**Hand-over note: hotel service robot**

The customer runs hotels and wants a two-armed humanoid robot on a wheeled base. It will carry trays, fetch towels and talk to guests. They expect to take 50 a year.

**Work**
- Each arm holds 3 kg in any position, also straight out, at least 800 mm from the shoulder.
- It sets trays down level at any height from 600 to 1,100 mm, 400 mm ahead of the base.
- The top of the head comes down to 1.3 m for seated guests and up to 1.7 m for standing ones.
- The hands take things up to 100 mm wide. Other tools must fit the wrist: ISO 9409-1-31.5-4-M5.

**Getting about**
- Indoors on carpet and tile, at 1.2 m/s, and up 1:12 ramps.
- It turns on the spot and draws up sideways to a counter.
- All wheels stay down when one stands on a 3 mm edge.
- It sees obstacles all round, close to the floor.
- Base at most 750 x 800 mm over everything that sticks out. Height at most 2.0 m with the arms down. Mass at most 160 kg, for the service lifts.

**Power and safety**
- 48 V, five hours at an average of 280 W. The battery must be easy to exchange.
- A red stop button on the outside cuts the drives while the computers stay on. Nothing may sink or be dropped when power goes.
- Guests' fingers must be kept out of the drives.

We have machining, sheet metal, welding, printing and assembly in house. Outside suppliers do castings, forgings, mouldings, extrusions, springs, circuit boards and coatings.

## Design

**How high must the shoulders go?**

I start with the tray. The wrist will tilt 35° each way, so with the upper arm upright a 312 mm forearm moves a level hand by 2 x 312 x sin 35° = 358 mm. The brief asks for 500 mm, and the head must travel 400 mm. The shoulders therefore have to rise and fall.

One way is to squat on two folding links. With 400 mm links and 500 mm of travel, the knee ends up 371 mm out of line. The moving mass is about 47 kg: torso and head 15, arms 20, load 6, carriage about 6. That puts 47 x 9.81 x 0.371 = 171 N m on the knee for as long as it squats. I choose a fixed column with a carriage on a ball screw, which a brake holds without power. The stroke is 500 mm, with the shoulders at 903 to 1,403 mm.

The screw is 20 x 10. A 400 W servo drives it through a 30 to 40 tooth belt, which lets the motor stand beside the screw. Its 1.27 N m gives 1.27 x 4/3 x 2π / 0.010 = 1,060 N before losses, and I rate it at 900 N. The load is 47 x 9.81 = 460 N. The 1.5 N m brake holds about 1,250 N. A snapped belt would drop the torso on hands at the battery, so the screw needs its own brake, which must also shut if the belt snaps in motion. Its place on the screw, and what senses the break, are to be worked out. At 200 mm/s the servo turns at 1,600 rpm.

The shoulders stand about 345 mm ahead of the rails. With both arms straight out and loaded, the carriage sees about 260 N m. Two size-20 rails with blocks 190 mm apart carry that at 260 / 0.19 / 2 = 680 N a block, against 17.8 kN. The spine behind them is a 6063 extrusion, sawn and drilled, because one section gives the rail seats, the screw's recess and the cover faces along 991 mm.

Two 10 mm fins carry the torso through a slot in the column's front. A fixed strip stands between them and closes the middle of the slot. Above and below the fins, a gap of 19 mm stays open on either side of the strip.

**Arms that hold 3 kg straight out**

From shoulder to the middle of the pads is 308 + 312 + 56 + 38 + 180 = 894 mm. I use seven axes an arm, in three sizes of hollow joint: 60, 40 and 10 N m rated, each with a 100:1 strain wave reducer, a frameless motor and a spring-applied brake.

- Shoulder: the load takes 3 x 9.81 x 0.894 = 26 N m. That leaves 34 N m for the arm's own 10 kg, so its centre of mass may lie up to 0.34 m out. The heavy joints sit near the shoulder for this reason.
- Elbow and upper-arm turn: the load takes 3 x 9.81 x 0.586 = 17 N m of 40, which leaves 23 for the forearm and hand.
- Wrist pitch: 3 x 9.81 x 0.274 = 8.1 N m, plus about 1.4 for the hand, of 10. This is the tightest axis.

The brakes give 100, 60 and 20 N m at the outputs, above the rated torque in every size.

At 14 joints a robot we build 700 a year, so I make the housings and shafts and buy the reducers, motors, brakes and bearings. That lets me set the bores at 13, 11 and 8 mm, and 48 V and CAN run through them from driver to driver.

The links are milled or turned 6061. Most open angles, such as the shoulder yoke, bend across their thin side and are 7075. The yoke's foot is 63 x 9 mm less a 7 mm cable slot. At the joint's peak of 102 N m it sees 102,000 / (56 x 9² / 6) = 135 MPa. 7075 yields at over three times that, but the corner between foot and roof is drawn sharp: it needs a radius, and its fatigue is to be worked out.

In the gripper a 400 N linear servo pulls a crosshead, which swings two parallel fingers. The weakest point of the stroke gives about 200 x 15 / (70 x 0.91) = 47 N a finger. With rubber pads at a friction of 0.6 that holds 56 N, against 29 N for 3 kg. The servo's screw locks itself, so a glass stays held without power. The pads open to 120 mm.

**A base that goes sideways**

Two driven wheels with castors turn on the spot but can't move sideways. Mecanum rollers can, but they put small rollers on carpet and door edges. I take four steered hub-motor wheels of 180 mm. They turn through ±90°, and about 48° is enough to spin on the spot. Four wheels at 8 N m push 4 x 8 / 0.09 = 356 N. The ramp needs 149 x 9.81 x 0.083 = 121 N.

Four rigid wheels would rock on a tile edge, so each hangs on a short swing arm with a spring. The spring is set to yield at about 360 N on the wheel, close to the average resting load of 143 x 9.81 / 4 = 351 N. The robot therefore gives little at rest. With both arms loaded at full reach, the moments below leave (28 - 11) / 0.52 = 33 kg on the rear axle, so each front wheel carries (149 - 33) x 9.81 / 2 = 569 N. The spring is fitted 16 mm short, which is 16 x 45 / 80 = 9 mm at the wheel and makes 360 / 9 = 40 N/mm there. The front would sink (569 - 360) / 40 = 5 mm, but the wheel can rise only 45 x sin 5° = 3.9 mm.

Against tipping, both loaded arms at full reach give about 11 kg m ahead of the front axle. Base, battery and column give about 28 behind it.

Turned across, the tyres reach 15 mm past the skirt at the sides, and the dampers' lower screws up to 3 mm past it in front and behind. Toes would be caught there, so a guard of 2 mm sheet, welded to the skirt, runs round the whole sweep. Its edge hangs 25 mm above the floor. The top of a 1:12 ramp takes 260 x tan 2.4° = 11 mm of that between the axles, and sunk springs take 4. At the height of the edge the tyres stay 35 mm inside it. With the robot jacked up, a wheel still comes out downwards.

For the view all round I split the base into two tiers with a 53 mm gap. Two scanners of 270° look out through it from opposite corners.

**Skins, at fifty a year**

The lower base and the column covers have flat faces and plain bends, so they are laser-cut, bent and powder-coated 5052 sheet. The base's top shell is formed and routed ABS. Torso, head and arm covers are curved or faceted in several directions, and most differ from each other. I print them in PA12 and paint them, which needs no moulds and lets screw posts grow from the wall.

**Wiring and the stop**

A 48 V 30 Ah battery sits low in the base. Either of two stop buttons opens a safety relay, which drops the motor contactor, and every brake closes by its spring. The spine fills the column's back, so the button there has a printed box of its own, 64 mm deep, which is screwed to the spine through an opening in the cover. Its lead runs down inside the spine. The computers hang on a 24 V converter that stays live. Power reaches the torso through a hanging loop inside the column. The gripper leads pass outside the wrists, and the router's hang in coils beside the column. Both can snag and must go inside; their way is to be worked out.

**Putting it together**

The lift is built as a group before it goes on the base. The top bearing is pressed onto the screw while the screw's tail stands bare, 33 mm below the frame plate, so an anvil can take the force. Pulleys, belt and guard would block that, so they follow. Then come base shell, carriage, torso and arms from the shoulder outward, then the head, the column covers with the rear stop button, and the rear door. The covers come off again with the torso in place, the rear one once the button's box is unscrewed. The battery lifts out through the deck hatch. The fuse block and the belt are reached through the rear door.

**Check against the brief**

- 3 kg an arm, straight out: to be tested. Wrist pitch has about 5% in hand with the load's centre between the pads, and a 3 kg tray held by its near edge overloads it, so the controller lets the robot carry trays only in both hands, by their sides. The shoulder depends on the arm's weighed centre of mass.
- Reach 800 mm: met, 894.
- Level trays from 600 to 1,100 mm: to be tested. The height is there, as a level hand lies 150 to 507 mm below the shoulder, and with the forearm about level the pads reach 586 + 222 - 372 = 436 mm ahead of the toe guard. But hands at a tray's sides come down beside it, and each gripper hangs 42 / 2 = 21 mm below the middle of its pads, so a tray with a low rim may not reach the counter. The customer must say how high the rims are, and low ones need fingertips that reach below the gripper.
- Head 1.3 to 1.7 m: met, about 1.25 to 1.75.
- 100 mm objects: met, 120. Tool flange: met.
- Talking to guests: to be tested. The loudspeaker and microphone sit behind the chest plate, which needs sound holes.
- 1.2 m/s: met, 1.5. Ramp: met. Turning on the spot and sideways: met.
- 3 mm edge: missed at full reach. With both loaded arms straight out, the front springs have used all their travel. Swing arms and dampers must allow more than 5 + 3 = 8 mm, as the heavier packs press on the front too. The motor leads, 3.5 mm above the tyres, must make way.
- Obstacles all round: missed close to the floor. The two scanners see all round, but only at about 390 mm up, and lower things behind the robot go unseen. Depth cameras aimed at the floor must cover the rear and sides; their places and angles are to be worked out, so that their views meet at the corners. Whether the front camera, which looks level, sees the floor close ahead is to be tested.
- Base 750 x 800: met, about 670 x 744 over the side stop button and the toe guard, and the wheels stay inside the guard however they turn. A toe flatter than 25 mm can still get under its edge, so a soft strip must hang from it to the floor.
- Height 2.0 m: met, about 1.76 with the lift up. With it down, the router's aerials on the column set the height at 1.68. Raised hands reach about 2.3.
- 160 kg: met on an estimate of 143, to be weighed. The two larger packs add about 14 / 3 = 5 kg.
- Five hours: missed over the battery's life. A new battery run flat gives 1,440 / 280 = 5.1, and an ageing one will fall short. Two 20 Ah packs must replace it: 1,920 x 0.8 / 280 = 5.5 when worn to 80%.
- Battery exchange: missed. It lifts out with the lift raised, but six hatch screws and two at its foot, about 310 mm below the deck, come out first, and it weighs 14 kg. Catches must replace all eight screws. Those of the packs belong at the top, where a hand gets to them, and those of the hatch need a key, because the lift's screw turns within reach behind it.
- Stop and hold: met for the drives, the lift, the arms and the grippers, but a snapped belt lets the lift fall. On the ramp each wheel's parking brake must hold 121 x 0.09 / 4 = 2.7 N m, which its maker is to confirm. The neck has no brakes, so whether the head sinks is to be tested. The button on the base sits 324 mm above the floor and on the left side only. A second, in series with it, is therefore on the back of the column at 1,100 mm, where nobody has to reach past the arms and a tray.
- Fingers: missed at the column and under the torso. The lowered torso leaves 47 mm above the deck, too little for a hand, so a pressure edge must stop the lift. The belt is enclosed, but a finger fits the 19 mm gaps beside the strip, and the fins run in them. Bands running with the fins must close both gaps; their return path is to be worked out. The folding elbows are to be tested.

**Still open**

The model doesn't have these changes yet.
- Holding up release: screw brake, column bands, floor cameras, wheel travel, battery packs and catches, pressure edge, toe strip, outside leads, fingertips, sound holes and yoke radius.

design.py (build123d, millimetres) builds the pieces and their assembly, and ends with product, the parts list, where each made piece names the folder of its shop programs. Its other words: bodies: what moves as one, the first standing still; joins: how the copies of a body hold; joints: a tree, each at 0 in the pose drawn; loops: pins that close a linkage; couples: gears, screws, belts and cables; rolls: how it runs on the floor; springs: their two ends; cables: drawn only; order: each copy with the way it comes from, and how far; show: about six seconds of the product at work; along: threaded on before the wire is fixed; yearly: how many are made in a year; spec: the ratings, loads, sizes and flows of such a product; drives: what moves each axis; tools: tool points with their payload; tolerances: datums, sizes and fits that matter, by piece. Part 1 of 5:

FILE: design.py
"""Dual-arm humanoid on a lift column and a four-wheel-steer base. It faces -y; its left is +x."""

import functools
import math
from bisect import bisect
from collections import defaultdict
from itertools import accumulate
from typing import NamedTuple

from build123d import *


# ---------------------------------------------------------------- standard parts and fits
CLEARANCE = {2: 2.4, 2.5: 2.9, 3: 3.4, 4: 4.5, 5: 5.5, 6: 6.6, 8: 9}  # ISO 273, medium
PITCH = {2: 0.4, 2.5: 0.45, 3: 0.5, 4: 0.7, 5: 0.8, 6: 1, 8: 1.25, 10: 1.5, 12: 1.75}
CAP_HEAD = {2: (3.8, 1.5), 2.5: (4.5, 2), 3: (5.5, 2.5), 4: (7, 3), 5: (8.5, 4), 6: (10, 5), 8: (13, 6)}  # ISO 4762: head, key
BUTTON_HEAD = {3: (5.7, 1.65, 2), 4: (7.6, 2.2, 2.5), 5: (9.5, 2.75, 3)}  # ISO 7380: head, height, key
COUNTERBORE = {2: 4.4, 2.5: 5, 3: 6, 4: 8, 5: 10, 6: 11, 8: 15}
SLIP = 0.04  # off a shaft or spigot that slips or runs in its bore
PRESS = 0.03  # on a steel shaft that is pressed into a steel hub
SEATED = 0.01  # on a shaft under a bearing's inner ring: with js6 it makes a k6 seat
BOND = 0.05  # play of a bonded seat
BEDDED = 0.03  # play of a bearing or pin that is set in retaining compound
PANEL_PITCH = 0.5  # M8 panel fittings
LEAD_IN = 0.4
BOARD_T, BOARD_POST = 1.6, 10
CLINCH_HOLE, INSERT_D, INSERT_L = 5.4, 4, 6  # M4 clinch nut, M3 heat-set insert

UP = (Align.CENTER, Align.CENTER, Align.MIN)
DOWN = (Align.CENTER, Align.CENTER, Align.MAX)
CUT = Mode.SUBTRACT


# ---------------------------------------------------------------- planes, patterns and features
def facing(way, at=0.0):
    """The frame on the plane x, y or z = at, looking along way ("+x" ... "-z")."""
    axis = Vector(*[float(way[1] == a) for a in "xyz"])
    return Location(Plane(axis * at, (0, 1, 0) if way[1] == "x" else (1, 0, 0), axis * (1 if way[0] == "+" else -1)))


def spots(way, at, points):
    """Frames that look along way, at points given by the two other coordinates in the order x, y, z."""
    k = "xyz".index(way[1])
    return [Pos(*p[:k], at, *p[k:]) * facing(way) for p in points]


def polar(radius, angle):
    return radius * math.cos(math.radians(angle)), radius * math.sin(math.radians(angle))


def circle_of(frame, pcd, count, start=0.0):
    return [frame * Pos(*polar(pcd / 2, start + k * 360 / count)) for k in range(count)]


def grid(us, vs):
    return [(u, v) for u in us for v in vs]


def both(value):
    return -value, value


def moved(frames, by):
    """The same frames, further out along their own axes."""
    return [f * Pos(0, 0, by) for f in frames]


def within(frame, frames):
    return [frame * f for f in frames]


def turned(*points):
    """Half section of a round piece, from (diameter, z) points."""
    with BuildSketch(Plane.XZ) as half:
        with BuildLine():
            Polyline(*[(d / 2, z) for d, z in points], close=True)
        make_face()
    return half.sketch


def annulus(outer, inner, z0, z1):
    return turned((inner, z0), (outer, z0), (outer, z1), (inner, z1))


def across(axis, at):
    """The sketch plane at x, y or z = at. Its coordinates are the two others, in the order x, y, z."""
    return {"x": Plane.YZ.offset(at), "y": Plane.XZ.offset(-at), "z": Plane.XY.offset(at)}[axis]


def round_two(at, span, near, far):
    """The outline round two circles of those radii, one on the origin and one further along x."""
    angle = math.degrees(math.acos((near - far) / span))
    (x0, y0), (x1, y1) = polar(near, angle), polar(far, angle)
    with BuildSketch(Plane.XY.offset(at)) as shape:
        with BuildLine():
            Line((x0, y0), (span + x1, y1))
            ThreePointArc((span + x1, y1), (span + far, 0), (span + x1, -y1))
            Line((span + x1, -y1), (x0, -y0))
            ThreePointArc((x0, -y0), (-near, 0), (x0, y0))
        make_face()
    return shape.sketch


def outline(axis, at, points, radius=0.0):
    """A polygon on that plane; a point's third number is its own corner radius."""
    with BuildSketch(across(axis, at)) as shape:
        with BuildLine():
            Polyline(*[p[:2] for p in points], close=True)
        make_face()
        for p in points:
            if r := p[2] if len(p) > 2 else radius:
                fillet(shape.vertices().sort_by_distance((*p[:2], 0))[0], r)
    return shape.sketch


def oblong(axis, at, u, v, radius=0.0):
    return outline(axis, at, [(u[0], v[0]), (u[1], v[0]), (u[1], v[1]), (u[0], v[1])], radius)


def lug(axis, at, centre, radius, points):
    """A round eye about centre, with tangents to the first and last of the points, which run anticlockwise round it."""
    def touch(p, side):
        du, dv = p[0] - centre[0], p[1] - centre[1]
        return math.degrees(math.atan2(dv, du) + side * math.acos(radius / math.hypot(du, dv)))
    rim = lambda angle: (centre[0] + polar(radius, angle)[0], centre[1] + polar(radius, angle)[1])
    start, end = touch(points[-1], 1), touch(points[0], -1)
    with BuildSketch(across(axis, at)) as shape:
        with BuildLine():
            Polyline(rim(end), *[p[:2] for p in points], rim(start))
            ThreePointArc(rim(start), rim(start + (end - start) % 360 / 2), rim(end))
        make_face()
        for p in points:
            if len(p) > 2:
                fillet(shape.vertices().sort_by_distance((*p[:2], 0))[0], p[2])
    return shape.sketch


def mirrored(points):
    """A whole outline from its half on the side of positive u."""
    return [*points, *[(-p[0], *p[1:]) for p in reversed(points)]]


def pad(sketch, axis, length, mode=Mode.ADD):
    extrude(sketch, length, dir=[float(axis == a) for a in "xyz"], mode=mode)


def block(x, y, z, mode=Mode.ADD):
    with Locations((min(x), min(y), min(z))):
        Box(abs(x[1] - x[0]), abs(y[1] - y[0]), abs(z[1] - z[0]), align=Align.MIN, mode=mode)


def bosses(frames, d, height):
    with Locations(*frames):
        Cylinder(d / 2, height, align=UP)


def holes(frames, d, depth):
    with Locations(*frames):
        Cylinder(d / 2, depth, align=DOWN, mode=CUT)


def clear(frames, thread, depth, sunk=0.0):
    """Clearance holes under the frames, counterbored by sunk."""
    holes(frames, CLEARANCE[thread], depth)
    if sunk:
        holes(frames, COUNTERBORE[thread], sunk)


def tapped(frames, thread, engaged):
    """Blind threads, drilled four pitches past the screw's tip."""
    holes(frames, thread, engaged + 4 * PITCH[thread])


def thread(male, d, frame, z0, z1):
    return {"male": male, "d": d, "pitch": PITCH[d], "from": point(frame, 0, 0, z0), "to": point(frame, 0, 0, z1)}


def point(frame, x=0.0, y=0.0, z=0.0):
    return [round(v, 3) for v in (frame * Pos(x, y, z)).position]


def way(frame, x=0.0, y=0.0, z=1.0):
    return [round(v, 6) for v in ((frame * Pos(x, y, z)).position - frame.position).normalized()]


def make_cap_screw(d, length):
    head, key = CAP_HEAD[d]
    with BuildPart() as screw:
        revolve(turned((0, -length), (0.8 * d, -length), (d, 0.1 * d - length), (d, 0), (head, 0), (head, 0.9 * d), (head - 0.2 * d, d), (0, d)), Axis.Z)
        with BuildSketch(Plane.XY.offset(d)):
            RegularPolygon(key / 2, 6, major_radius=False)
        extrude(amount=-0.55 * d, mode=CUT)
    return screw.part


def make_button_screw(d, length):
    head, high, key = BUTTON_HEAD[d]
    with BuildPart() as screw:
        revolve(turned((0, -length), (0.8 * d, -length), (d, 0.1 * d - length), (d, 0), (head, 0), (head, 0.2 * high), (0.8 * head, 0.7 * high), (0.5 * head, high), (0, high)), Axis.Z)
        with BuildSketch(Plane.XY.offset(high)):
            RegularPolygon(key / 2, 6, major_radius=False)
        extrude(amount=-0.6 * high, mode=CUT)
    return screw.part


def make_ring(outer, inner, high):
    """A bearing ring, washer or sleeve that stands on z = 0."""
    with BuildPart() as ring:
        revolve(annulus(outer, inner, 0, high), Axis.Z)
    return ring.part


def make_sleeve(outer, inner, long):
    with BuildPart() as sleeve:
        revolve(turned((inner, -long / 2), (outer - 3, -long / 2), (outer, 3 - long / 2), (outer, long / 2 - 3), (outer - 3, long / 2), (inner, long / 2)), Axis.Z)
    return sleeve.part


def make_pin(d, length):
    with BuildPart() as pin:
        Cylinder(d / 2, length, align=UP)
        chamfer(pin.edges().filter_by(GeomType.CIRCLE), 0.1 * d)
    return pin.part


def make_set_screw(d, length):
    with BuildPart() as screw:
        revolve(turned((0, -length), (0.76 * d, -length), (d, 0.12 * d - length), (d, 0), (0, 0)), Axis.Z)
        with BuildSketch():
            RegularPolygon(d / 4, 6, major_radius=False)
        extrude(amount=-2.3, mode=CUT)
    return screw.part


def make_clinch_nut():
    with BuildPart() as nut:
        revolve(turned((4, -0.9), (CLINCH_HOLE, -0.9), (CLINCH_HOLE, 0), (7.9, 0), (7.9, 2), (4, 2)), Axis.Z)
    return nut.part


def make_insert():
    with BuildPart() as insert:
        revolve(annulus(INSERT_D, 3, -INSERT_L, 0), Axis.Z)
    return insert.part


def make_o_ring(bore, cord):
    with BuildPart() as ring:
        Torus((bore + cord) / 2, cord / 2)
    return ring.part


def make_standoff(d, flats, high, stud):
    """A hexagon standoff; with a stud it is male below, else tapped at both ends."""
    with BuildPart() as post:
        with BuildSketch():
            RegularPolygon(flats / 2, 6, major_radius=False, rotation=30)
        extrude(amount=high)
        holes([Pos(0, 0, high)], d, standoff_depth(d, high))
        if stud:
            Cylinder(d / 2, stud, align=DOWN)
        else:
            holes([facing("-z")], d, standoff_depth(d, high))
    return post.part


def standoff_depth(d, high):
    return min(3 * d, high - 1)


# ---------------------------------------------------------------- the lists that the product is written from
PIECES, PLACES, BODIES = {}, defaultdict(list), defaultdict(list)
JOINS, JOINTS, DRIVES, COUPLES, LOOPS, SPRINGS, CABLES, TOOLS = ([] for _ in range(8))
TOLERANCES = {}
ALU, STRONG_ALU, SHEET_ALU, STEEL, NYLON = "aluminium 6061-T6", "aluminium 7075-T6", "aluminium 5052-H32", "mild steel S235", "PA12"
BLACK_ALU, BLACK, GREY, SILVER, DARK = "#17181a anodised", "#141517 paint", "#c6c6c0 paint", "#b9bfc8 paint", "#3a3c3f paint"


def made(piece, material, finish, folder=None, **more):
    PIECES[piece] = {"folder": folder or piece.lower().replace(" ", "_").replace("-", "_"), "material": material, "finish": finish, **more}


def bought(piece, what, material, finish, grams, **more):
    PIECES[piece] = {"bought": what, "material": material, "finish": finish, "grams": grams, **more}


def put(piece, place, body):
    """Places one copy on a body and gives its name."""
    PLACES[piece].append(place)
    BODIES[body].append(name := f"{piece}-{len(PLACES[piece])}")
    return name


def step(order, copies, comes, travel):
    order.append({"put": [copies] if isinstance(copies, str) else list(copies), "from": list(comes), "travel": travel})


def fit(order, piece, place, body, comes=None, travel=150, join=None):
    """Places a copy and brings it in, from its own +z side unless another way is given."""
    name = put(piece, place, body)
    if order:
        step(order, name, comes or way(place), travel)
    else:
        order.append({"put": [name]})
    if join:
        JOINS.append([name, *join])
    return name


def bring(order, name, steps, comes, travel):
    """Builds a group aside and brings it in."""
    order.append({"group": name, "steps": steps})
    step(order, f"@{name}", comes, travel)


def screws(order, d, length, frames, body, button=False, deep=25):
    """Screws whose heads bear on the frames. All that clamp metal to metal are set in medium thread lock."""
    piece = f"{'Button' if button else 'Cap'} screw M{d}x{length}"
    PIECES[piece] = {"bought": f"{'ISO7380' if button else 'ISO4762'} M{d}x{length}", "finish": "stainless steel"}
    ways = defaultdict(list)
    for frame in frames:
        ways[tuple(round(v, 4) for v in way(frame))].append(put(piece, frame, body))
    for comes, names in ways.items():
        step(order, names, comes, length + deep)


def standoffs(order, d, flats, high, stud, frames, body, metal="brass"):
    piece = f"Standoff M{d}x{high:g}"
    ends = [thread(False, d, Location(), high, high - standoff_depth(d, high)), thread(bool(stud), d, Location(), 0, -stud or standoff_depth(d, high))]
    bought(piece, f"{'male-female' if stud else 'female'} hexagon standoff M{d} x {high:g}, {flats} across flats, {metal}", metal, {"steel": "zinc steel"}.get(metal, metal), round(0.006 * flats**2 * high, 1), threads=ends)
    step(order, [put(piece, frame, body) for frame in frames], way(frames[0]), high + 25)


def cable_bush(order, d, long, frame, body, holder):
    """Lines a bore that a moving cable passes; it reaches from the frame outward."""
    piece = f"Cable bush {d:g}x{long:g}"
    bought(piece, f"nylon sleeve {d - 3:g} x {d:g} x {long:g}", "PA6", "black plastic", 0.4)
    fit(order, piece, frame, body, travel=long + 10, join=(holder, "glue"))


def hinge(name, on, frame, limits=None, **more):
    """A joint about the frame's z axis, which moves the body of the same name."""
    JOINTS.append({"name": name, "type": "hinge", "on": on, "moves": name, "at": point(frame), "axis": way(frame), **({"range": list(limits)} if limits else {}), **more})


def cable(d, *legs, finish="black rubber", bend=None):
    """Each leg: a body, a frame and corners in that frame. The corners are rounded to the cable's bend."""
    corners = [(body, Vector(point(frame, *p))) for body, frame, *points in legs for p in points]
    runs = [q - p for (_, p), (_, q) in zip(corners, corners[1:])]
    reach = [0, *[(bend or 3.1 * d) * math.tan(math.radians(u.get_angle(v)) / 2) for u, v in zip(runs, runs[1:])], 0]
    share = [min(1, 0.99 * run.length / max(a + b, 1e-6)) for run, a, b in zip(runs, reach, reach[1:])]
    through = [(*corners[0], runs[0])]
    for k, (body, corner) in enumerate(corners[1:-1]):
        length = reach[k + 1] * min(share[k:k + 2])
        through += [(body, corner - runs[k].normalized() * length, runs[k]), (body, corner + runs[k + 1].normalized() * length, runs[k + 1])]
    through.append((*corners[-1], runs[-1]))
    apart = [a for a, b in zip(through, through[1:]) if (b[1] - a[1]).length > 0.5] + through[-1:]
    CABLES.append({"d": d, "finish": finish, "through": [[body, [round(v, 2) for v in p], [round(v, 4) for v in run.normalized()]] for body, p, run in apart]})


def copies(piece, shape):
    return [place * shape for place in PLACES[piece]]


# ---------------------------------------------------------------- lofted bodies for the covers
def section(x, y0, y1, z0, z1, n, mid, slope, side):
    """The outline across X at x: y0 to y1 wide at height mid, z0 to z1 high. n: 2 an ellipse, 3 full, 6 nearly square; (above, below) if they differ. Both halves lean in from mid by slope, the draft."""
    y, half, edges = (y0 + y1) / 2, (y1 - y0) / 2, []
    for high, power in zip((z1 - mid, z0 - mid), n if isinstance(n, tuple) else (n, n)):
        if abs(high) < 1e-6:
            edges.append(Edge.make_line((x, y1, mid), (x, y0, mid)))
            continue
        lean = min(slope * abs(high), 0.6 * half)
        turns = [k * math.pi / 400 for k in range(401)]
        rise = [abs(math.sin(t)) ** (2 / power) if 0 < k < 400 else 0 for k, t in enumerate(turns)]
        fine = [Vector(x, y + (half - lean * r) * math.copysign(abs(math.cos(t)) ** (2 / power), math.cos(t)), mid + high * r) for t, r in zip(turns, rise)]
        run = [0, *accumulate((b - a).length for a, b in zip(fine, fine[1:]))]
        spots = [(bisect(run, s := run[-1] * k / 12) - 1, s) for k in range(1, 12)]
        points = [fine[0], *(fine[i] + (fine[i + 1] - fine[i]) * ((s - run[i]) / (run[i + 1] - run[i])) for i, s in spots), fine[-1]]
        ways = [Vector(0, -lean, way * high).normalized() * (run[-1] / 12) for way in (1, -1)]
        edges.append(Edge.make_spline(points, ways, parameters=list(range(13)), scale=False))
    return Wire([edges[side < 0], Edge.make_line((x, y0, mid), (x, y1, mid))] if side else edges)


def rounded(s, depth, how):
    """Rows that close the end s over depth: a "dome", a barrel about "y" or "z" (which narrows at its tip, for draft), or "flat" with an edge of that radius."""
    x, y0, y1, z0, z1, n, mid = s
    y, out = (y0 + y1) / 2, []
    for f in (0.12, 0.2, 0.3, 0.4, 0.5, 0.6, 0.7, 0.8, 0.87, 0.93, 0.97, 0.99, 1):
        fy, fz = {"dome": (f, f), "y": (1, f), "z": (f, 1 - (1 - f) ** 4 * 1.3), "flat": (1, 1)}[how]
        edge = abs(depth) * (1 - f) * (how == "flat")
        out.append((x + depth * (1 - math.sqrt(1 - f * f)), y + (y0 - y) * fy + edge, y + (y1 - y) * fy - edge, mid + (z0 - mid) * fz + edge, mid + (z1 - mid) * fz - edge, n, mid))
    return out


def even(rows):
    """Rows at even steps, on curves that pass through the given ones and never overshoot them: a loft through uneven sections bulges."""
    flat = [(*r[:5], *(r[5] if isinstance(r[5], tuple) else (r[5], r[5])), r[6]) for r in rows]
    steps = [math.hypot(b[0] - a[0], max(abs(v - u) for u, v in zip(a[1:5], b[1:5]))) for a, b in zip(flat, flat[1:])]
    rates = [[(v - u) / h for u, v in zip(a, b)] for a, b, h in zip(flat, flat[1:], steps)]
    slopes = [rates[0], *([2 * p * q / (p + q) if p * q > 0 else 0 for p, q in zip(a, b)] for a, b in zip(rates, rates[1:])), rates[-1]]
    out, count = [], min(max(round(sum(steps) / 15), 20), 40)
    for i in range(count):
        s, k = i * sum(steps) / (count - 1), 0
        while k < len(steps) - 1 and s > steps[k]:
            s, k = s - steps[k], k + 1
        t, h = s / steps[k], steps[k]
        r = [(1 + 2 * t) * (1 - t) ** 2 * a + t * (1 - t) ** 2 * h * p + t * t * (3 - 2 * t) * b + t * t * (t - 1) * h * q for a, b, p, q in zip(flat[k], flat[k + 1], slopes[k], slopes[k + 1])]
        out.append((*r[:5], (r[5], r[6]), r[7]))
    return out


def laid(rows, wall, start, end, past):
    rows = [(*r[:5], r[5] if len(r) > 5 else 2.5, r[6] if len(r) > 6 else (r[3] + r[4]) / 2) for r in rows]
    if wall:
        slope = lambda k, i: (rows[min(k + 1, len(rows) - 1)][i] - rows[max(k - 1, 0)][i]) / (rows[min(k + 1, len(rows) - 1)][0] - rows[max(k - 1, 0)][0])
        rows = [(r[0], *(r[i] + wall * math.hypot(1, slope(k, i)) * (1 if i % 2 else -1) for i in range(1, 5)), *r[5:]) for k, r in enumerate(rows)]
    for way, how in ((1, start), (-1, end)):
        first, rest = (rows[0], rows[1:]) if way > 0 else (rows[-1], rows[-2::-1])
        first = (first[0] + way * (wall if how else -past * bool(wall)), *first[1:])
        rows = ((rounded(first, way * max(how[0] - wall, 1), how[1]) if how else [first]) + rest)[::way]
    return even(rows)


def body(rows, wall=0.0, start=None, end=None, side=0, past=1.0, draft=1.5, at=Plane.XY):
    """A smooth solid along X through rows (x, y0, y1, z0, z1, n, mid); n and mid may be left off; mid = z0 (a flat bottom) is for solid bodies with square or dome ends only.
    start, end: (depth, "dome", "y", "z" or "flat") closes that end inside the first or last x, round or with an edge radius, and the next row lies further in than depth; None cuts it square and leaves it open.
    With wall: the room inside, which runs past an open end. side: 1 or -1 gives only what lies above or below mid; a room then reaches 1 past it, so that a half shell is the one less the other. at: where X, Y and Z lie."""
    rows = [(*r[:6], r[6] - side * bool(wall)) for r in laid(rows, wall, start, end, past)]
    near = [(rows[max(k - 1, 0)], rows[min(k + 1, len(rows) - 1)]) for k in range(len(rows))]
    steep = [min(math.hypot(1, max(abs(b[1] - a[1]), abs(b[2] - a[2])) / (b[0] - a[0])), 4) for a, b in near]
    return Solid.make_loft([at * section(*r, math.tan(math.radians(draft)) * s, side) for r, s in zip(rows, steep)])


# ---------------------------------------------------------------- joint modules, in three sizes
class Module(NamedTuple):
    """A joint module lies along z: it seats on its link at z = 0, with the output above and the motor below."""

    name: str
    od: float
    bore: float  # for the cables
    size: int  # of the strain wave reducer
    teeth_d: float
    pcd: float  # screws through link, output bearing and circular spline into the housing
    count: int
    screw: float
    screw_l: float
    seat_t: float  # the link's ring
    seat_d: float  # pilot in the link's ring
    flange_d: float
    out_pcd: float
    out_count: int
    out_screw: float
    pilot_d: float
    dowel: float
    race_l: float  # crossed roller bearing
    spline_l: float
    stator_d: float
    stack_l: float
    overhang: float  # end windings
    gap_d: float
    magnet_bore: float
    bearing: tuple  # rotor bearings: number, bore, outside, width
    brake_d: float
    brake_l: float
    small: float  # thread of the screws inside
    post_pcd: float
    motor_nm: float
    brake_nm: float
    rated: float
    peak: float
    grams: tuple  # reducer, motor, brake

    out = property(lambda j: j.seat_t + 1)  # output face
    front = property(lambda j: -j.race_l - j.spline_l)  # housing's face
    wall = property(lambda j: j.front - j.bearing[3])
    stack = property(lambda j: j.wall - 1 - j.overhang)
    back = property(lambda j: j.stack - j.stack_l - j.overhang - 2.5)  # housing's rear face
    shield = property(lambda j: j.back - SHIELD_T)
    rear_bearing = property(lambda j: j.shield + LIP + WAVE_T)
    head = property(lambda j: j.shield - j.brake_l)  # encoder head
    post_l = property(lambda j: j.brake_l + 7)
    board = property(lambda j: j.shield - j.post_l)
    lid = property(lambda j: j.board - BOARD_T - PLUG_ROOM)
    end = property(lambda j: j.lid - CAP_T)
    tube_d = property(lambda j: j.bore + 1.6)
    shaft_bore = property(lambda j: math.ceil(j.tube_d + 0.3) + (j.bore < 10) / 2)
    board_d = property(lambda j: j.od - 3)
    board_hole = property(lambda j: j.bore + 3)
    posts = property(lambda j: circle_of(facing("-z"), j.post_pcd, 3, 60))
    brake_screws = property(lambda j: circle_of(facing("-z"), j.brake_d - 2 * j.small - 1, 2, 90))
    ring = property(lambda j: circle_of(Location(), j.pcd, j.count, 180 / j.count))
    keepers = property(lambda j: circle_of(Location(), j.pcd, 2, 90))  # two screws that keep the module shut on the bench
    out_ring = property(lambda j: circle_of(Location(), j.out_pcd, j.out_count, 180 / j.out_count))
    pin = property(lambda j: [Pos(-j.out_pcd / 2, 0)])


RATIO = 100
SPIGOT, LIP, WAVE_T, SHIELD_T, CAP_T, PLUG_ROOM, PILOT_H = 3, 1.2, 0.8, 3, 1.2, 6, 2.5
ORANGE, RED, BLUE = "orange plastic", "red plastic", "blue plastic"
LEAD_HOLE, LEAD_BUSH = 5, (4.9, 4, 4.5)  # for the motor leads through the shield
LARGE = Module("Large", od=90, bore=13, size=25, teeth_d=63.5, pcd=80, count=12, screw=4, screw_l=35, seat_t=7, seat_d=68,
               flange_d=62, out_pcd=50, out_count=8, out_screw=5, pilot_d=30, dowel=4, race_l=16, spline_l=9,
               stator_d=70, stack_l=10, overhang=5, gap_d=51, magnet_bore=40, bearing=(6804, 20, 32, 7),
               brake_d=58, brake_l=10, small=3, post_pcd=77, motor_nm=0.75, brake_nm=1, rated=60, peak=102, grams=(760, 260, 130))
MEDIUM = Module("Medium", od=80, bore=11, size=20, teeth_d=50.8, pcd=71, count=12, screw=3, screw_l=30, seat_t=6, seat_d=60,
                flange_d=54, out_pcd=44, out_count=8, out_screw=4, pilot_d=26, dowel=4, race_l=14, spline_l=8,
                stator_d=60, stack_l=10, overhang=4.5, gap_d=43, magnet_bore=33, bearing=(6803, 17, 26, 5),
                brake_d=52, brake_l=10, small=3, post_pcd=67, motor_nm=0.5, brake_nm=0.6, rated=40, peak=66, grams=(520, 185, 100))
SMALL = Module("Small", od=52, bore=8, size=14, teeth_d=35.6, pcd=45, count=8, screw=2.5, screw_l=25, seat_t=5, seat_d=38,
               flange_d=34, out_pcd=26, out_count=6, out_screw=3, pilot_d=16, dowel=2, race_l=11, spline_l=6,
               stator_d=40, stack_l=12, overhang=3.5, gap_d=25.5, magnet_bore=17, bearing=(6702, 15, 21, 4),
               brake_d=36, brake_l=8, small=2, post_pcd=43.8, motor_nm=0.15, brake_nm=0.2, rated=10, peak=20, grams=(165, 88, 41))
MODULES = LARGE, MEDIUM, SMALL
POST_FLATS, POST_STUD = {2: 3.5, 3: 5}, {2: 6, 3: 8}


def keeper_length(j):
    return {4: 25, 3: 25, 2.5: 20}[j.screw]


def make_joint_housing(j):
    race = j.bearing[2]
    top, groove = j.front + SPIGOT, j.front + 0.8
    spigot, coil = j.stator_d - SLIP, j.stator_d - 2
    with BuildPart() as housing:
        revolve(turned((race - 2.4, top), (spigot - 1, top), (spigot, top - 0.5), (spigot, groove + 1.4), (j.stator_d - 1.6, groove + 1.4), (j.stator_d - 1.6, groove), (spigot, groove),  # O-ring groove
                       (spigot, j.front), (j.od - 1, j.front), (j.od, j.front - 0.5), (j.od, j.back + 0.5), (j.od - 1, j.back),
                       (j.stator_d + 0.8, j.back), (j.stator_d, j.back + LEAD_IN), (j.stator_d, j.stack), (coil, j.stack), (coil, j.wall),  # stator seat
                       (race + 0.8, j.wall), (race + BEDDED, j.wall + LEAD_IN), (race + BEDDED, j.front), (race - 2.4, j.front)), Axis.Z)  # front bearing seat
        tapped(moved(j.ring + j.keepers, j.front), j.screw, keeper_length(j) + keeper_sunk(j) + j.front)
        tapped(moved(j.posts, -j.back), j.small, 2 * j.small)
    return housing.part


def make_rotor_shaft(j):
    _, bore, _, wide = j.bearing
    nose, tail, seat = -j.race_l + 2, j.head + 0.6, j.magnet_bore - BOND
    d, hub, shoulder, rear = bore + SEATED, bore - 1 + PRESS, bore + 1.4, j.rear_bearing + wide
    with BuildPart() as shaft:
        revolve(turned((j.shaft_bore, nose), (hub - 0.8, nose), (hub, nose - LEAD_IN), (hub, j.front + SPIGOT + 1), (d - 0.4, j.front + SPIGOT + 1), (d, j.front + SPIGOT + 0.6),  # wave generator
                       (d, j.wall), (shoulder, j.wall), (shoulder, j.stack + 1.5), (seat + 3, j.stack + 1.5), (seat + 3, j.stack),  # front bearing, collar
                       (seat, j.stack), (seat, j.stack - j.stack_l), (shoulder, j.stack - j.stack_l), (shoulder, rear),  # magnet ring
                       (d, rear), (d, j.shield - 0.1), (d - 0.4, j.shield - 0.5), (hub, j.shield - 0.5), (hub, tail + LEAD_IN), (hub - 0.8, tail), (j.shaft_bore, tail)), Axis.Z)  # rear bearing, brake hub, encoder
    return shaft.part


def make_bearing_shield(j):
    race, wide = j.bearing[2:]
    top, face, spigot = j.rear_bearing + wide, j.back + 1.5, j.stator_d - SLIP
    with BuildPart() as shield:
        revolve(turned((race - 2.4, j.shield), (j.od, j.shield), (j.od, j.back), (spigot, j.back), (spigot, face - LEAD_IN), (spigot - 0.8, face), (race + 3.6, face), (race + 3.6, top),
                       (race + 0.6, top), (race + BEDDED, top - 0.3), (race + BEDDED, j.shield + LIP), (race - 2.4, j.shield + LIP)), Axis.Z)
        clear(moved(j.posts, -j.shield), j.small, SHIELD_T)
        holes(moved(j.brake_screws, -j.shield), j.small, face - j.shield)
        holes([Pos(lead_radius(j), 0, face)], LEAD_HOLE, face - j.shield)
    return shield.part


def lead_radius(j):
    return j.stator_d / 2 - 3.5


def make_cable_tube(j):
    """Carries the output's angle to the encoder, and keeps the cables off the fast shaft."""
    top, tail, seat = j.out + PILOT_H, j.head - 4, j.tube_d + 1 - BOND
    with BuildPart() as tube:
        revolve(turned((j.bore + 1, top), (j.tube_d + 3, top), (j.tube_d + 3, top - 1.5), (seat, top - 1.5), (seat, 0), (j.tube_d, -0.5), (j.tube_d, tail), (j.bore, tail), (j.bore, top - 0.5)), Axis.Z)
    return tube.part


def make_joint_cap(j):
    rim, inside = j.shield - 0.3, j.od - 2 * CAP_T
    with BuildPart() as cap:
        revolve(turned((j.board_hole + 5, j.end), (j.od - 1, j.end), (j.od, j.end + 0.5), (j.od, rim), (inside, rim), (inside, j.lid), (j.board_hole + 5, j.lid)), Axis.Z)
        block((0, j.od), both(j.board_hole / 2 + 1), (j.end, j.lid + PLUG_ROOM - 0.5), CUT)  # way for the plugs and cables
        clear(moved(j.posts, -j.end), j.small, CAP_T)
    return cap.part


def make_driver_board(j):
    """Its plug side is up."""
    with BuildPart() as board:
        with BuildSketch():
            Circle(j.board_d / 2)
            Circle(j.board_hole / 2, mode=CUT)
            with PolarLocations(j.post_pcd / 2, 3, 60):
                Circle(j.small / 2 + 0.1, mode=CUT)
        extrude(amount=BOARD_T)
    return board.part


def make_output_outer_ring(j):
    with BuildPart() as ring:
        revolve(turned((j.flange_d + 2.4, 2), (j.seat_d - 0.8, 2), (j.seat_d - SLIP, 1.5), (j.seat_d - SLIP, 0), (j.od, 0), (j.od, -j.race_l), (j.teeth_d + 1.5, -j.race_l), (j.teeth_d + 1.5, -1.8),
                       (j.flange_d + 0.1, -1.8), (j.flange_d + 0.1, 0), (j.flange_d + 2.4, 0)), Axis.Z)
        clear(j.ring, j.screw, j.race_l)
        clear(j.keepers, j.screw, j.race_l, keeper_sunk(j))
    return ring.part


def keeper_sunk(j):
    return {4: 7, 3: 3, 2.5: 2.5}[j.screw]


def make_output_inner_ring(j):
    top, pilot = j.out + PILOT_H, j.pilot_d - SLIP
    with BuildPart() as flange:
        revolve(turned((j.tube_d + 3.2, top), (pilot - 1, top), (pilot, top - 0.5), (pilot, j.out), (j.flange_d - 1, j.out), (j.flange_d, j.out - 0.5), (j.flange_d, -2), (j.tube_d + 1, -2), (j.tube_d + 1, top - 1.5), (j.tube_d + 3.2, top - 1.5)), Axis.Z)
        holes(moved(j.out_ring, j.out), j.out_screw, j.out + 1.5)
        bosses(moved(j.pin, j.out), j.dowel - SLIP, 3)
    return flange.part


def make_lip_seal(j):
    with BuildPart() as seal:
        revolve(turned((j.flange_d + 2.4, 0), (j.flange_d + 2.4, 2), (j.flange_d + 1, 2), (j.flange_d + 0.1, 1.2), (j.flange_d + 1, 0)), Axis.Z)
    return seal.part


def make_circular_spline(j):
    with BuildPart() as spline:
        revolve(turned((j.teeth_d + 0.1, -j.race_l), (j.od, -j.race_l), (j.od, j.front), (j.stator_d + 0.6, j.front), (j.stator_d, j.front + 0.3), (j.stator_d, j.front + SPIGOT + 0.3), (j.teeth_d + 0.1, j.front + SPIGOT + 0.3)), Axis.Z)
        clear(moved(j.ring + j.keepers, -j.race_l), j.screw, j.spline_l)
    return spline.part


def make_flexspline(j):
    rim, d = j.front + SPIGOT + 1, j.teeth_d - 0.1
    with BuildPart() as cup:
        revolve(turned((j.tube_d + 2, -2), (0.6 * d, -2), (0.6 * d, -2.5), (d - 2, -2.5), (d, -3.5), (d, rim), (d - 1.4, rim), (d - 1.4, -3.8), (d - 2.6, -3.2), (0.6 * d, -3.2), (0.6 * d, -5), (j.tube_d + 2, -5)), Axis.Z)
    return cup.part


def make_wave_generator(j):
    low, high, d = j.front + SPIGOT + 1, -j.race_l + 2, j.teeth_d - 1.6
    with BuildPart() as cam:
        revolve(turned((j.bearing[1] - 1, low), (d, low), (d, high), (0.92 * d, high), (0.92 * d, high - 1), (0.8 * d, high - 1), (0.8 * d, high), (j.bearing[1] - 1, high)), Axis.Z)
    return cam.part


def make_stator(j):
    with BuildPart() as stack:
        revolve(annulus(j.stator_d - BOND, j.gap_d, j.stack, j.stack - j.stack_l), Axis.Z)
    return stack.part


def make_windings(j):
    """Both potted ends and the copper between them, which lines the stack's bore."""
    top, low, outer = j.stack + j.overhang, j.stack - j.stack_l - j.overhang, j.stator_d - 4
    with BuildPart() as coils:
        revolve(turned((j.gap_d + 1, top), (outer - 2, top), (outer, top - 1), (outer, j.stack), (j.gap_d, j.stack), (j.gap_d, j.stack - j.stack_l), (outer, j.stack - j.stack_l), (outer, low + 1), (outer - 2, low),
                       (j.gap_d + 1, low), (j.gap_d - 0.3, low + 1), (j.gap_d - 0.3, top - 1)), Axis.Z)
    return coils.part


def make_magnet_ring(j):
    with BuildPart() as ring:
        revolve(annulus(j.gap_d - 1.2, j.magnet_bore, j.stack, j.stack - j.stack_l), Axis.Z)
    return ring.part


def make_brake_coil(j):
    inside, slot = j.bearing[1] + 8, j.brake_d - 4 * j.small - 1
    with BuildPart() as coil:
        revolve(turned((inside, j.shield), (j.brake_d, j.shield), (j.brake_d, j.head), (inside, j.head), (inside, j.shield - 2.6), (slot, j.shield - 2.6), (slot, j.shield - 1), (inside, j.shield - 1)), Axis.Z)
        clear(moved(j.brake_screws, -j.head), j.small, j.brake_l)
        block((lead_radius(j) - 2, j.od), both(3), (j.shield, j.head), CUT)
    return coil.part


def make_brake_disc(j):
    d, disc = j.bearing[1] - 1, j.brake_d - 4 * j.small - 2
    with BuildPart() as rotor:
        revolve(turned((d, j.shield - 0.5), (d + 5, j.shield - 0.5), (d + 5, j.shield - 1.1), (disc, j.shield - 1.1), (disc, j.shield - 2.5), (d + 5, j.shield - 2.5), (d + 5, j.head + 2.6), (d, j.head + 2.6)), Axis.Z)
    return rotor.part


def make_encoder_head(j):
    with BuildPart() as head:
        revolve(annulus(j.brake_d, j.tube_d + 1.5, j.head, j.head - BOARD_T), Axis.Z)
        clear(moved(j.brake_screws, BOARD_T - j.head), j.small, BOARD_T)
        block((lead_radius(j) - 6, j.od), both(9), (j.head, j.head - BOARD_T), CUT)  # room for the motor's plug
    return head.part


def bearing_rings(bearing):
    """Sizes of the outer and of the inner ring."""
    _, bore, outside, wide = bearing
    return (outside, bore + 0.36 * (outside - bore), wide), (bore + 0.32 * (outside - bore), bore, wide)


def motor_ring(j):
    return j.bearing[1] + 6, j.bearing[1] - 0.9, 2


def output_ring(j):
    return j.bearing[1] + 4, j.tube_d + BOND, 1.8


def wave_washer(j):
    return j.bearing[2] - 0.3, j.bearing[2] - 3.4, WAVE_T


for j in MODULES:
    n, (number, bore, outside, wide), (gear_g, motor_g, brake_g) = j.name, j.bearing, j.grams
    reducer = f"strain wave reducer, {'high-torque ' * (j is SMALL)}short cup unit {j.size}, {RATIO} to 1, hollow shaft, with sealed crossed roller output bearing"
    motor = f"frameless torque motor {j.stator_d} x {j.stack_l}, 48 V, {j.motor_nm} N m"
    brake = f"spring-applied brake {j.brake_nm} N m, 24 V, hollow shaft, {j.brake_d} x {j.brake_l}"
    for part in "joint housing", "bearing shield", "cable tube", "joint cap":
        made(f"{n} {part}", ALU, BLACK_ALU)
    made(f"{n} rotor shaft", "alloy steel 42CrMo4", "blackened steel")
    hubs = [{"at": [(bore - 1 + PRESS) / 2, 0, z], "size": "js6"} for z in (-j.race_l, j.shield - 2)]
    TOLERANCES[f"{n} rotor shaft"] = {"features": hubs + [{"at": [(bore + SEATED) / 2, 0, z + wide / 2], "size": "js6"} for z in (j.wall, j.rear_bearing)]}
    made(f"{n} driver board", "FR4", "green")
    bought(f"{n} output bearing outer ring", reducer, "bearing steel", "blackened steel", round(0.38 * gear_g))
    bought(f"{n} output bearing inner ring", reducer, "bearing steel", "bright steel", round(0.22 * gear_g), threads=[thread(False, j.out_screw, f, j.out, -1.5) for f in j.out_ring])
    bought(f"{n} circular spline", reducer, "cast iron", "blackened steel", round(0.2 * gear_g))
    bought(f"{n} flexspline", reducer, "alloy steel", "bright steel", round(0.06 * gear_g))
    bought(f"{n} wave generator", reducer, "bearing steel", "bright steel", round(0.14 * gear_g))
    bought(f"{n} output lip seal", reducer, "rubber NBR", "black rubber", 1)
    bought(f"{n} motor stator", motor + ", wound stator", "laminated silicon steel", "steel", round(0.34 * motor_g))
    bought(f"{n} motor windings", motor + ", wound stator", "copper, potted", "copper", round(0.39 * motor_g))
    bought(f"{n} motor rotor", motor + ", magnet ring", "steel ring with neodymium magnets", "nickel", round(0.27 * motor_g))
    for ring, share in ("outer", 0.7), ("inner", 0.3):
        bought(f"{n} rotor bearing {ring} ring", f"thin section ball bearing {number}, {bore} x {outside} x {wide}, sealed", "bearing steel", "bright steel", round(share * 0.004 * (outside**2 - bore**2) * wide, 1))
    bought(f"{n} wave washer", f"wave spring washer for bearing {number}", "spring steel", "blackened steel", 0.4)
    bought(f"{n} brake coil", brake, "steel", "zinc steel", round(0.85 * brake_g))
    bought(f"{n} brake disc", brake, "steel", "grey steel", round(0.15 * brake_g))
    bought(f"{n} encoder head", f"dual absolute magnetic encoder read head, 19 bit, {j.brake_d} across", "glass-epoxy board", "green", round(j.brake_d / 8))
    bought(f"{n} motor encoder ring", f"absolute encoder magnet ring, bore {motor_ring(j)[1]:g}", "steel", "dark grey plastic", 3)
    bought(f"{n} output encoder ring", f"absolute encoder magnet ring, bore {j.tube_d:g}", "steel", "dark grey plastic", 3)
    PIECES[f"{n} O-ring"] = {"bought": f"ORING {j.stator_d - 2}x1", "material": "rubber NBR", "finish": "black rubber"}
bought("Lead bush", "insulating sleeve 4 x 4.9 x 4.5", "PA6", "white plastic", 0.1)


def seat(j, frame):
    """The ring of a link that a module is screwed to, cut into the part in hand."""
    top = frame * Pos(0, 0, j.seat_t)
    holes([top], j.seat_d, j.seat_t)
    clear(within(top, j.ring), j.screw, j.seat_t, j.screw)


def hub(j, frame, thick, sunk=0.0):
    """The holes of a link that is screwed to a module's output."""
    top = frame * Pos(0, 0, j.out + thick)
    holes([top], j.pilot_d, thick)
    clear(within(top, j.out_ring), j.out_screw, thick, sunk)
    holes(within(top, j.pin), j.dowel, thick)


def hub_screws(order, j, frame, body, grip):
    """grip: what the link leaves under the heads."""
    length = max(l for l in (6, 8, 10, 12, 16, 20) if l - grip <= j.out + 0.5)
    screws(order, j.out_screw, length, within(frame * Pos(0, 0, j.out + grip), j.out_ring), body)


def board_plugs(j):
    """Where the leads meet the driver board: the bus in and out under the cap, the others on the motor's side."""
    return {"bus in": (0.3 * j.od, 0), "bus out": (-0.3 * j.od, 0), "motor": (lead_radius(j), 0), "brake": polar(j.brake_d / 2 + 2, 142), "encoder": polar(j.brake_d / 2 - 5, 218)}


def module_leads(j, at, on):
    plugs, rim = board_plugs(j), polar(j.brake_d / 2, 142)
    for phase in circle_of(Pos(*plugs["motor"]), 1.8, 3):
        cable(1.5, (on, at * phase, (0, 0, j.stack - j.stack_l - j.overhang), (0, 0, j.board)), finish=ORANGE)
    cable(1.2, (on, at, (*rim, j.shield - 2), (*plugs["brake"], j.head + 1), (*plugs["brake"], j.board)), finish=RED)
    cable(2, (on, at, (*plugs["encoder"], j.head - BOARD_T), (*plugs["encoder"], j.board)), finish=BLUE)


def bus_in(j):
    return board_plugs(j)["bus in"][0] + 2, 0, j.board - BOARD_T - 3.6


def bus_out(j):
    """From the plug to the axis, where the cable turns up into the tube."""
    return (board_plugs(j)["bus out"][0], 0, j.board - BOARD_T - 3.6), (0, 0, j.board - BOARD_T - 3.6)


def module(order, j, name, on, frame, out, limits, speed, clock):
    """Builds a joint module, screws it to its link and lists its axis. clock turns the motor side, to bring the cap's cable way round. Gives the frame of the motor side."""
    n, rotor, steps, inner = j.name, f"{name} rotor", [], []
    at, up, down = frame * Rot(0, 0, clock), way(frame), way(frame, z=-1)
    level = lambda z: at * Pos(0, 0, z)
    housing = fit(steps, f"{n} joint housing", at, on)
    stator, windings = put(f"{n} motor stator", at, on), put(f"{n} motor windings", at, on)
    step(steps, [stator, windings], down, 50)
    JOINS.append([stator, housing, "glue"])
    shaft = fit(inner, f"{n} rotor shaft", at, rotor)
    magnets = fit(inner, f"{n} motor rotor", at, rotor, down, 50, (shaft, "glue"))
    for z, comes in (j.wall, up), (j.rear_bearing, down):
        rings = put(f"{n} rotor bearing outer ring", level(z), on), put(f"{n} rotor bearing inner ring", level(z), rotor)
        step(inner, rings, comes, 50)
        JOINS.extend([[rings[1], shaft, "press"]] + [[rings[0], housing, "glue"]] * (z == j.wall))
    bring(steps, f"{name} rotor set", inner, down, 70)
    fit(steps, f"{n} wave washer", level(j.shield + LIP), on, down, 40)
    shield = fit(steps, f"{n} bearing shield", at, on, down, 40, (rings[0], "glue"))  # bonded under the washer's preload
    fit(steps, "Lead bush", level(j.shield) * Pos(lead_radius(j), 0), on, down, 20, (shield, "glue"))
    standoffs(steps, j.small, POST_FLATS[j.small], j.post_l, POST_STUD[j.small], within(at, moved(j.posts, -j.shield)), on)
    brake = put(f"{n} brake coil", at, on), put(f"{n} brake disc", at, rotor)
    step(steps, brake, down, 40)
    JOINS.append([brake[1], shaft, "press"])
    fit(steps, f"{n} O-ring", level(j.front + 1.5), on, up, 40)
    gear = [put(f"{n} {part}", at, on) for part in ("output bearing outer ring", "circular spline", "output lip seal")]
    gear += [put(f"{n} output bearing inner ring", out, name), put(f"{n} flexspline", out, name), put(f"{n} wave generator", at, rotor)]
    step(steps, gear, up, 50)
    JOINS.append([gear[5], shaft, "press"])  # with the shaft's tail on an anvil
    screws(steps, j.screw, keeper_length(j), within(level(-keeper_sunk(j)), j.keepers), on)
    fit(steps, f"{n} motor encoder ring", level(j.head + 0.6), rotor, down, 40, (shaft, "glue"))
    fit(steps, f"{n} encoder head", at, on, down, 40)
    screws(steps, j.small, {3: 16, 2: 14}[j.small], within(at, moved(j.brake_screws, BOARD_T - j.head)), on)
    tube = fit(steps, f"{n} cable tube", out, name, up, 110, (gear[3], "glue"))
    fit(steps, f"{n} output encoder ring", level(j.head - 4), name, down, 40, (tube, "glue"))
    fit(steps, f"{n} driver board", at * facing("-z", j.board), on, down, 30)
    standoffs(steps, j.small, POST_FLATS[j.small], PLUG_ROOM, 2 * j.small, within(at, moved(j.posts, BOARD_T - j.board)), on)
    fit(steps, f"{n} joint cap", at, on, down, 40)
    screws(steps, j.small, 5, within(at, moved(j.posts, -j.end)), on, button=j.small == 3)
    bring(order, f"{name} module", steps, down, 120)
    module_leads(j, at, on)
    screws(order, j.screw, j.screw_l, within(frame * Pos(0, 0, j.seat_t - j.screw), j.ring), on)
    hinge(name, on, frame, limits)
    hinge(rotor, on, frame)
    COUPLES.append({"follows": rotor, "drive": name, "ratio": -RATIO, "between": [gear[5], gear[4]], "unit": True})
    DRIVES.append({"joint": name, "by": [stator, magnets], "rated": j.rated, "peak": j.peak, "speed": speed, "brake": True})
    return at


# ---------------------------------------------------------------- gripper: z along the fingers, x the way they open
GRIP_W, GRIP_L, GRIP_T, GRIP_PLATE, GRIP_REAR, GRIP_SIDE, GRIP_SIDE_L = 74, 104, 42, 5, 7, 7, 62
GRIP_IN = GRIP_T / 2 - GRIP_PLATE
TOOL_PCD, TOOL_PILOT, TOOL_PIN = 31.5, 20, 5  # ISO 9409-1-31.5-4-M5
TOOL_SCREWS = circle_of(Location(), TOOL_PCD, 4, 45)
TOOL_DOWEL = Pos(TOOL_PCD / 2, 0)
CRANK_AT, LINK_AT, LINK_L, LINK_W, LINK_T = (28, 76), (10, 95), 70, 9, 4
OPEN_ANGLE, SHUT_ANGLE, TAIL_ANGLE = 54.5, -2.5, 24  # links from straight ahead; the cranks' tails ahead of square when open
CROSS_PIN_X, CROSS_PIN, AXLE_D, JOURNAL_D, KNUCKLE_D = 13, 4, 6, 5, 4
CLIP_GROOVE, CLIP_D, CLIP_T, CROSS_PIN_L = 3.2, 7, 0.6, 30  # DIN 6799; the cross pins are shut in between floor and lid
KNUCKLE_T, FINGER_L, FINGER_H, FINGER_T, PAD_T, TIP_FROM = 13.6, 40, 22, 11, 2, 7
LINK_Y = KNUCKLE_T / 2 + 0.2
FINGER_X, LOOP_AT, LOOP_D, LOOP_W, LOOP_H = -5, (2, 31), 3, 26, 54
SERVO_X, SERVO_Z, SERVO_T, WING_X, LEDGE_X, LEDGE_Y, ROD_D = 16.5, (15, 54), 26, 28, 20, -6, 8
CROSS_Z = CRANK_AT[1] + (CRANK_AT[0] - CROSS_PIN_X) * math.tan(math.radians(TAIL_ANGLE))
GRIP_STROKE = CROSS_Z - CRANK_AT[1] + (CRANK_AT[0] - CROSS_PIN_X) * math.tan(math.radians(OPEN_ANGLE - SHUT_ANGLE - TAIL_ANGLE))
GRASP_Z = 180  # the middle of the pads, on a thing 60 wide
KNUCKLE = CRANK_AT[0] - LINK_AT[0], CRANK_AT[1] - LINK_AT[1]
PIVOTS = [(s * x, z) for s in both(1) for x, z in (CRANK_AT, LINK_AT)]
LID_SCREWS = spots("+y", GRIP_T / 2, grid(both(GRIP_W / 2 - 4), (12, 56)))
SERVO_SCREWS = spots("+y", LEDGE_Y, grid(both(24), (26, 46)))
GRIP_SOCKET = spots("-x", -GRIP_W / 2, [(4, 30)])
GRIP_LAMP = spots("-x", -GRIP_W / 2, [(4, 47)])


def grip_plan(at):
    return outline("y", at, mirrored([(GRIP_W / 2, 0, 3), (GRIP_W / 2, GRIP_L, 16)]))


def make_gripper_body():
    with BuildPart() as case:
        pad(grip_plan(-GRIP_T / 2), "y", GRIP_T - GRIP_PLATE)
        inside = GRIP_W / 2 - GRIP_SIDE
        pad(outline("y", LEDGE_Y, mirrored([(inside, GRIP_REAR, 4.5), (inside, GRIP_L, 0)])), "y", GRIP_T, CUT)
        pad(outline("y", -GRIP_IN, mirrored([(LEDGE_X, GRIP_REAR, 4.5), (LEDGE_X, GRIP_L, 0)])), "y", GRIP_T, CUT)
        block(both(GRIP_W), (-GRIP_IN, GRIP_T), (GRIP_SIDE_L, GRIP_L), CUT)
        bosses([facing("-z")], TOOL_PILOT - SLIP, 3)
        clear(moved(TOOL_SCREWS, GRIP_REAR), 5, GRIP_REAR)
        holes([TOOL_DOWEL * facing("-z")], TOOL_PIN, 5)
        holes(spots("+y", -GRIP_IN, PIVOTS), JOURNAL_D, GRIP_PLATE)
        tapped(moved(LID_SCREWS, -GRIP_PLATE), 3, 6)
        tapped(SERVO_SCREWS, 3, 6)
        holes(GRIP_SOCKET + GRIP_LAMP, 8, GRIP_SIDE)
    return case.part


def make_gripper_lid():
    with BuildPart() as lid:
        pad(grip_plan(GRIP_IN), "y", GRIP_PLATE)
        holes(spots("+y", GRIP_T / 2, PIVOTS), JOURNAL_D, GRIP_PLATE)
        clear(LID_SCREWS, 3, GRIP_PLATE, 3)
    return lid.part


def make_finger_link():
    """Lies along x from its axle."""
    with BuildPart() as link:
        with BuildSketch():
            SlotCenterPoint((LINK_L / 2, 0), (0, 0), LINK_W)
            Circle(AXLE_D / 2, mode=CUT)
            with Locations((LINK_L, 0)):
                Circle(KNUCKLE_D / 2, mode=CUT)
        extrude(amount=LINK_T)
    return link.part


def make_finger_crank():
    """A link with a slotted tail, in which the crosshead's pin runs."""
    lean = 90 + OPEN_ANGLE - TAIL_ANGLE
    near, far = CRANK_AT[0] - CROSS_PIN_X - 0.5, CRANK_AT[0] - CROSS_PIN_X + 3.2
    with BuildPart() as crank:
        with BuildSketch() as plan:
            SlotCenterPoint((LINK_L / 2, 0), (0, 0), LINK_W)
            SlotCenterPoint(polar(far / 2, lean), (0, 0), LINK_W)
            fillet(plan.vertices().sort_by_distance((*polar(LINK_W / 2, lean / 2), 0))[0], 4)
            SlotCenterPoint(polar((near + far) / 2, lean), polar(far, lean), CROSS_PIN + 0.06, mode=CUT)
            Circle(AXLE_D / 2, mode=CUT)
            with Locations((LINK_L, 0)):
                Circle(KNUCKLE_D / 2, mode=CUT)
        extrude(amount=LINK_T)
    return crank.part


def make_finger_axle():
    journal, seat = JOURNAL_D - SLIP, AXLE_D - BEDDED
    half = [(journal - 0.6, GRIP_T / 2 - 0.3), (journal, GRIP_T / 2 - 0.6), (journal, GRIP_IN - 0.2), (seat - 0.6, GRIP_IN - 0.2), (seat, GRIP_IN - 0.5), (seat, LINK_Y), (LINK_W, LINK_Y)]
    with BuildPart() as axle:
        revolve(turned((0, half[0][1]), *half, *[(d, -z) for d, z in reversed(half)], (0, -half[0][1])), Axis.Z)
    return axle.part


def make_knuckle_pin():
    seat, face = KNUCKLE_D - BEDDED, LINK_Y + LINK_T
    land, end = face + CLIP_T + 0.1, face + 2
    half = [(seat - 0.6, end), (seat, end - 0.3), (seat, land), (CLIP_GROOVE, land), (CLIP_GROOVE, face), (seat, face), (seat, LINK_Y), (JOURNAL_D - SLIP, LINK_Y)]
    with BuildPart() as pin:
        revolve(turned((0, end), *half, *[(d, -z) for d, z in reversed(half)], (0, -end)), Axis.Z)
    return pin.part


def make_e_clip():
    """Its mouth looks along +x."""
    with BuildPart() as clip:
        revolve(annulus(CLIP_D, CLIP_GROOVE, 0, CLIP_T), Axis.Z)
        block((0, CLIP_D), both(0.43 * CLIP_GROOVE), (0, CLIP_T), CUT)
    return clip.part

def make_finger():
    """Its origin is the inner knuckle; the pad faces -x."""
    back = FINGER_X + FINGER_T
    with BuildPart() as finger:
        pad(outline("y", -FINGER_H / 2, [(FINGER_X, TIP_FROM, 0), (back + 4, TIP_FROM, 0), (back, FINGER_L - 16, 0), (back, FINGER_L, 3), (FINGER_X, FINGER_L, 0)]), "y", FINGER_H)
        pad(outline("y", -KNUCKLE_T / 2, [(FINGER_X, TIP_FROM, 0), (FINGER_X, -2.5, 5), (KNUCKLE[0] - 1, KNUCKLE[1] - 7.5, 4), (KNUCKLE[0] + 8, KNUCKLE[1] - 1, 4), (back + 4, TIP_FROM, 0)]), "y", KNUCKLE_T)
        holes(spots("+y", KNUCKLE_T / 2, [(0, 0), KNUCKLE]), JOURNAL_D, KNUCKLE_T)
        holes(spots("+y", FINGER_H / 2, [LOOP_AT]), LOOP_D + 0.2, FINGER_H)
    return finger.part


def make_finger_pad():
    with BuildPart() as rubber:
        with BuildSketch():
            RectangleRounded(FINGER_H, FINGER_L - TIP_FROM, 2)
        extrude(amount=PAD_T)
    return rubber.part


def make_finger_loop():
    with BuildPart() as loop:
        with BuildSketch(Plane.XY.offset(-LOOP_D / 2)):
            SlotOverall(LOOP_H + LOOP_D, LOOP_W + LOOP_D, rotation=90)
            SlotOverall(LOOP_H - LOOP_D, LOOP_W - LOOP_D, rotation=90, mode=CUT)
        extrude(amount=LOOP_D)
        fillet(loop.edges().filter_by(Axis.Z, reverse=True), 0.49 * LOOP_D)
    return loop.part


def make_crosshead():
    """Its origin lies between the two pins."""
    with BuildPart() as head:
        pad(oblong("y", -KNUCKLE_T / 2, both(CROSS_PIN_X + 4.5), (-8, 4), 2), "y", KNUCKLE_T)
        holes(spots("+y", KNUCKLE_T / 2, grid(both(CROSS_PIN_X), [0])), CROSS_PIN, KNUCKLE_T)
        clear([Pos(0, 0, 4)], 4, 12, 4)
    return head.part


def make_gripper_servo_case():
    with BuildPart() as case:
        pad(oblong("z", SERVO_Z[0], both(SERVO_X), both(SERVO_T / 2), 4), "z", SERVO_Z[1] - SERVO_Z[0])
        block(both(WING_X), (LEDGE_Y, LEDGE_Y + 4), (SERVO_Z[0] + 6, SERVO_Z[1] - 3))
        clear(moved(SERVO_SCREWS, 4), 3, 4)
        holes([Pos(0, 0, SERVO_Z[1])], ROD_D + 0.1, 32)
    return case.part


def make_gripper_servo_rod():
    with BuildPart() as rod:
        Cylinder(ROD_D / 2, 34, align=DOWN)
        holes([Location()], 4, 11)
    return rod.part


def make_panel_fitting(head, high, shank, deep):
    """A socket, lamp, window or grommet in a round hole: its head stands on z = 0."""
    with BuildPart() as fitting:
        revolve(turned((0, -deep), (shank, -deep), (shank, 0), (head, 0), (head, high - 0.4), (head - 0.8, high), (0, high)), Axis.Z)
    return fitting.part


def make_key_fob():
    with BuildPart() as fob:
        pad(outline("x", -4, [(0, -13, 0), (0, 13, 0), (-20, 16, 30), (-42, 10, 5), (-42, -10, 5), (-20, -16, 30)]), "x", 8)
    return fob.part


for piece in "Gripper body", "Gripper lid", "Finger", "Finger link", "Finger crank", "Crosshead":
    made(piece, ALU, BLACK_ALU)
made("Finger axle", "stainless steel 303", "stainless steel")
made("Knuckle pin", "stainless steel 303", "stainless steel")
made("Finger pad", "rubber NBR", "dark grey rubber")
GRIP_SERVO = "linear servo actuator 48 V 20 W, 400 N, 18 mm stroke, self-locking screw, with encoder and driver"
bought("Gripper servo case", GRIP_SERVO, "aluminium", "dark grey paint", 110)
bought("Gripper servo rod", GRIP_SERVO, "stainless steel", "stainless steel", 12, threads=[thread(False, 4, Location(), 0, -11)])
bought("Gripper socket", "M8 panel socket, 4 pins, keyed, with its plug", "brass", "nickel", 9, threads=[thread(True, 8, Location(), 0, -9) | {"pitch": PANEL_PITCH}])
bought("Gripper lamp", "status lamp 48 V, M8", "PC", "white plastic", 2, threads=[thread(True, 8, Location(), 0, -8) | {"pitch": PANEL_PITCH}])
PIECES["E-clip"] = {"bought": f"DIN6799 {CLIP_GROOVE}", "finish": "blackened steel"}
bought("Finger loop", "elastic cord loop, 3 mm", "rubber", "black rubber", 1)
bought("Key fob", "RFID key fob", "ABS", "black plastic", 9)
for d, length in (CROSS_PIN, CROSS_PIN_L), (TOOL_PIN, 10):
    PIECES[f"Dowel pin {d}x{length}"] = {"bought": f"ISO2338 {d}x{length}", "finish": "bright steel"}
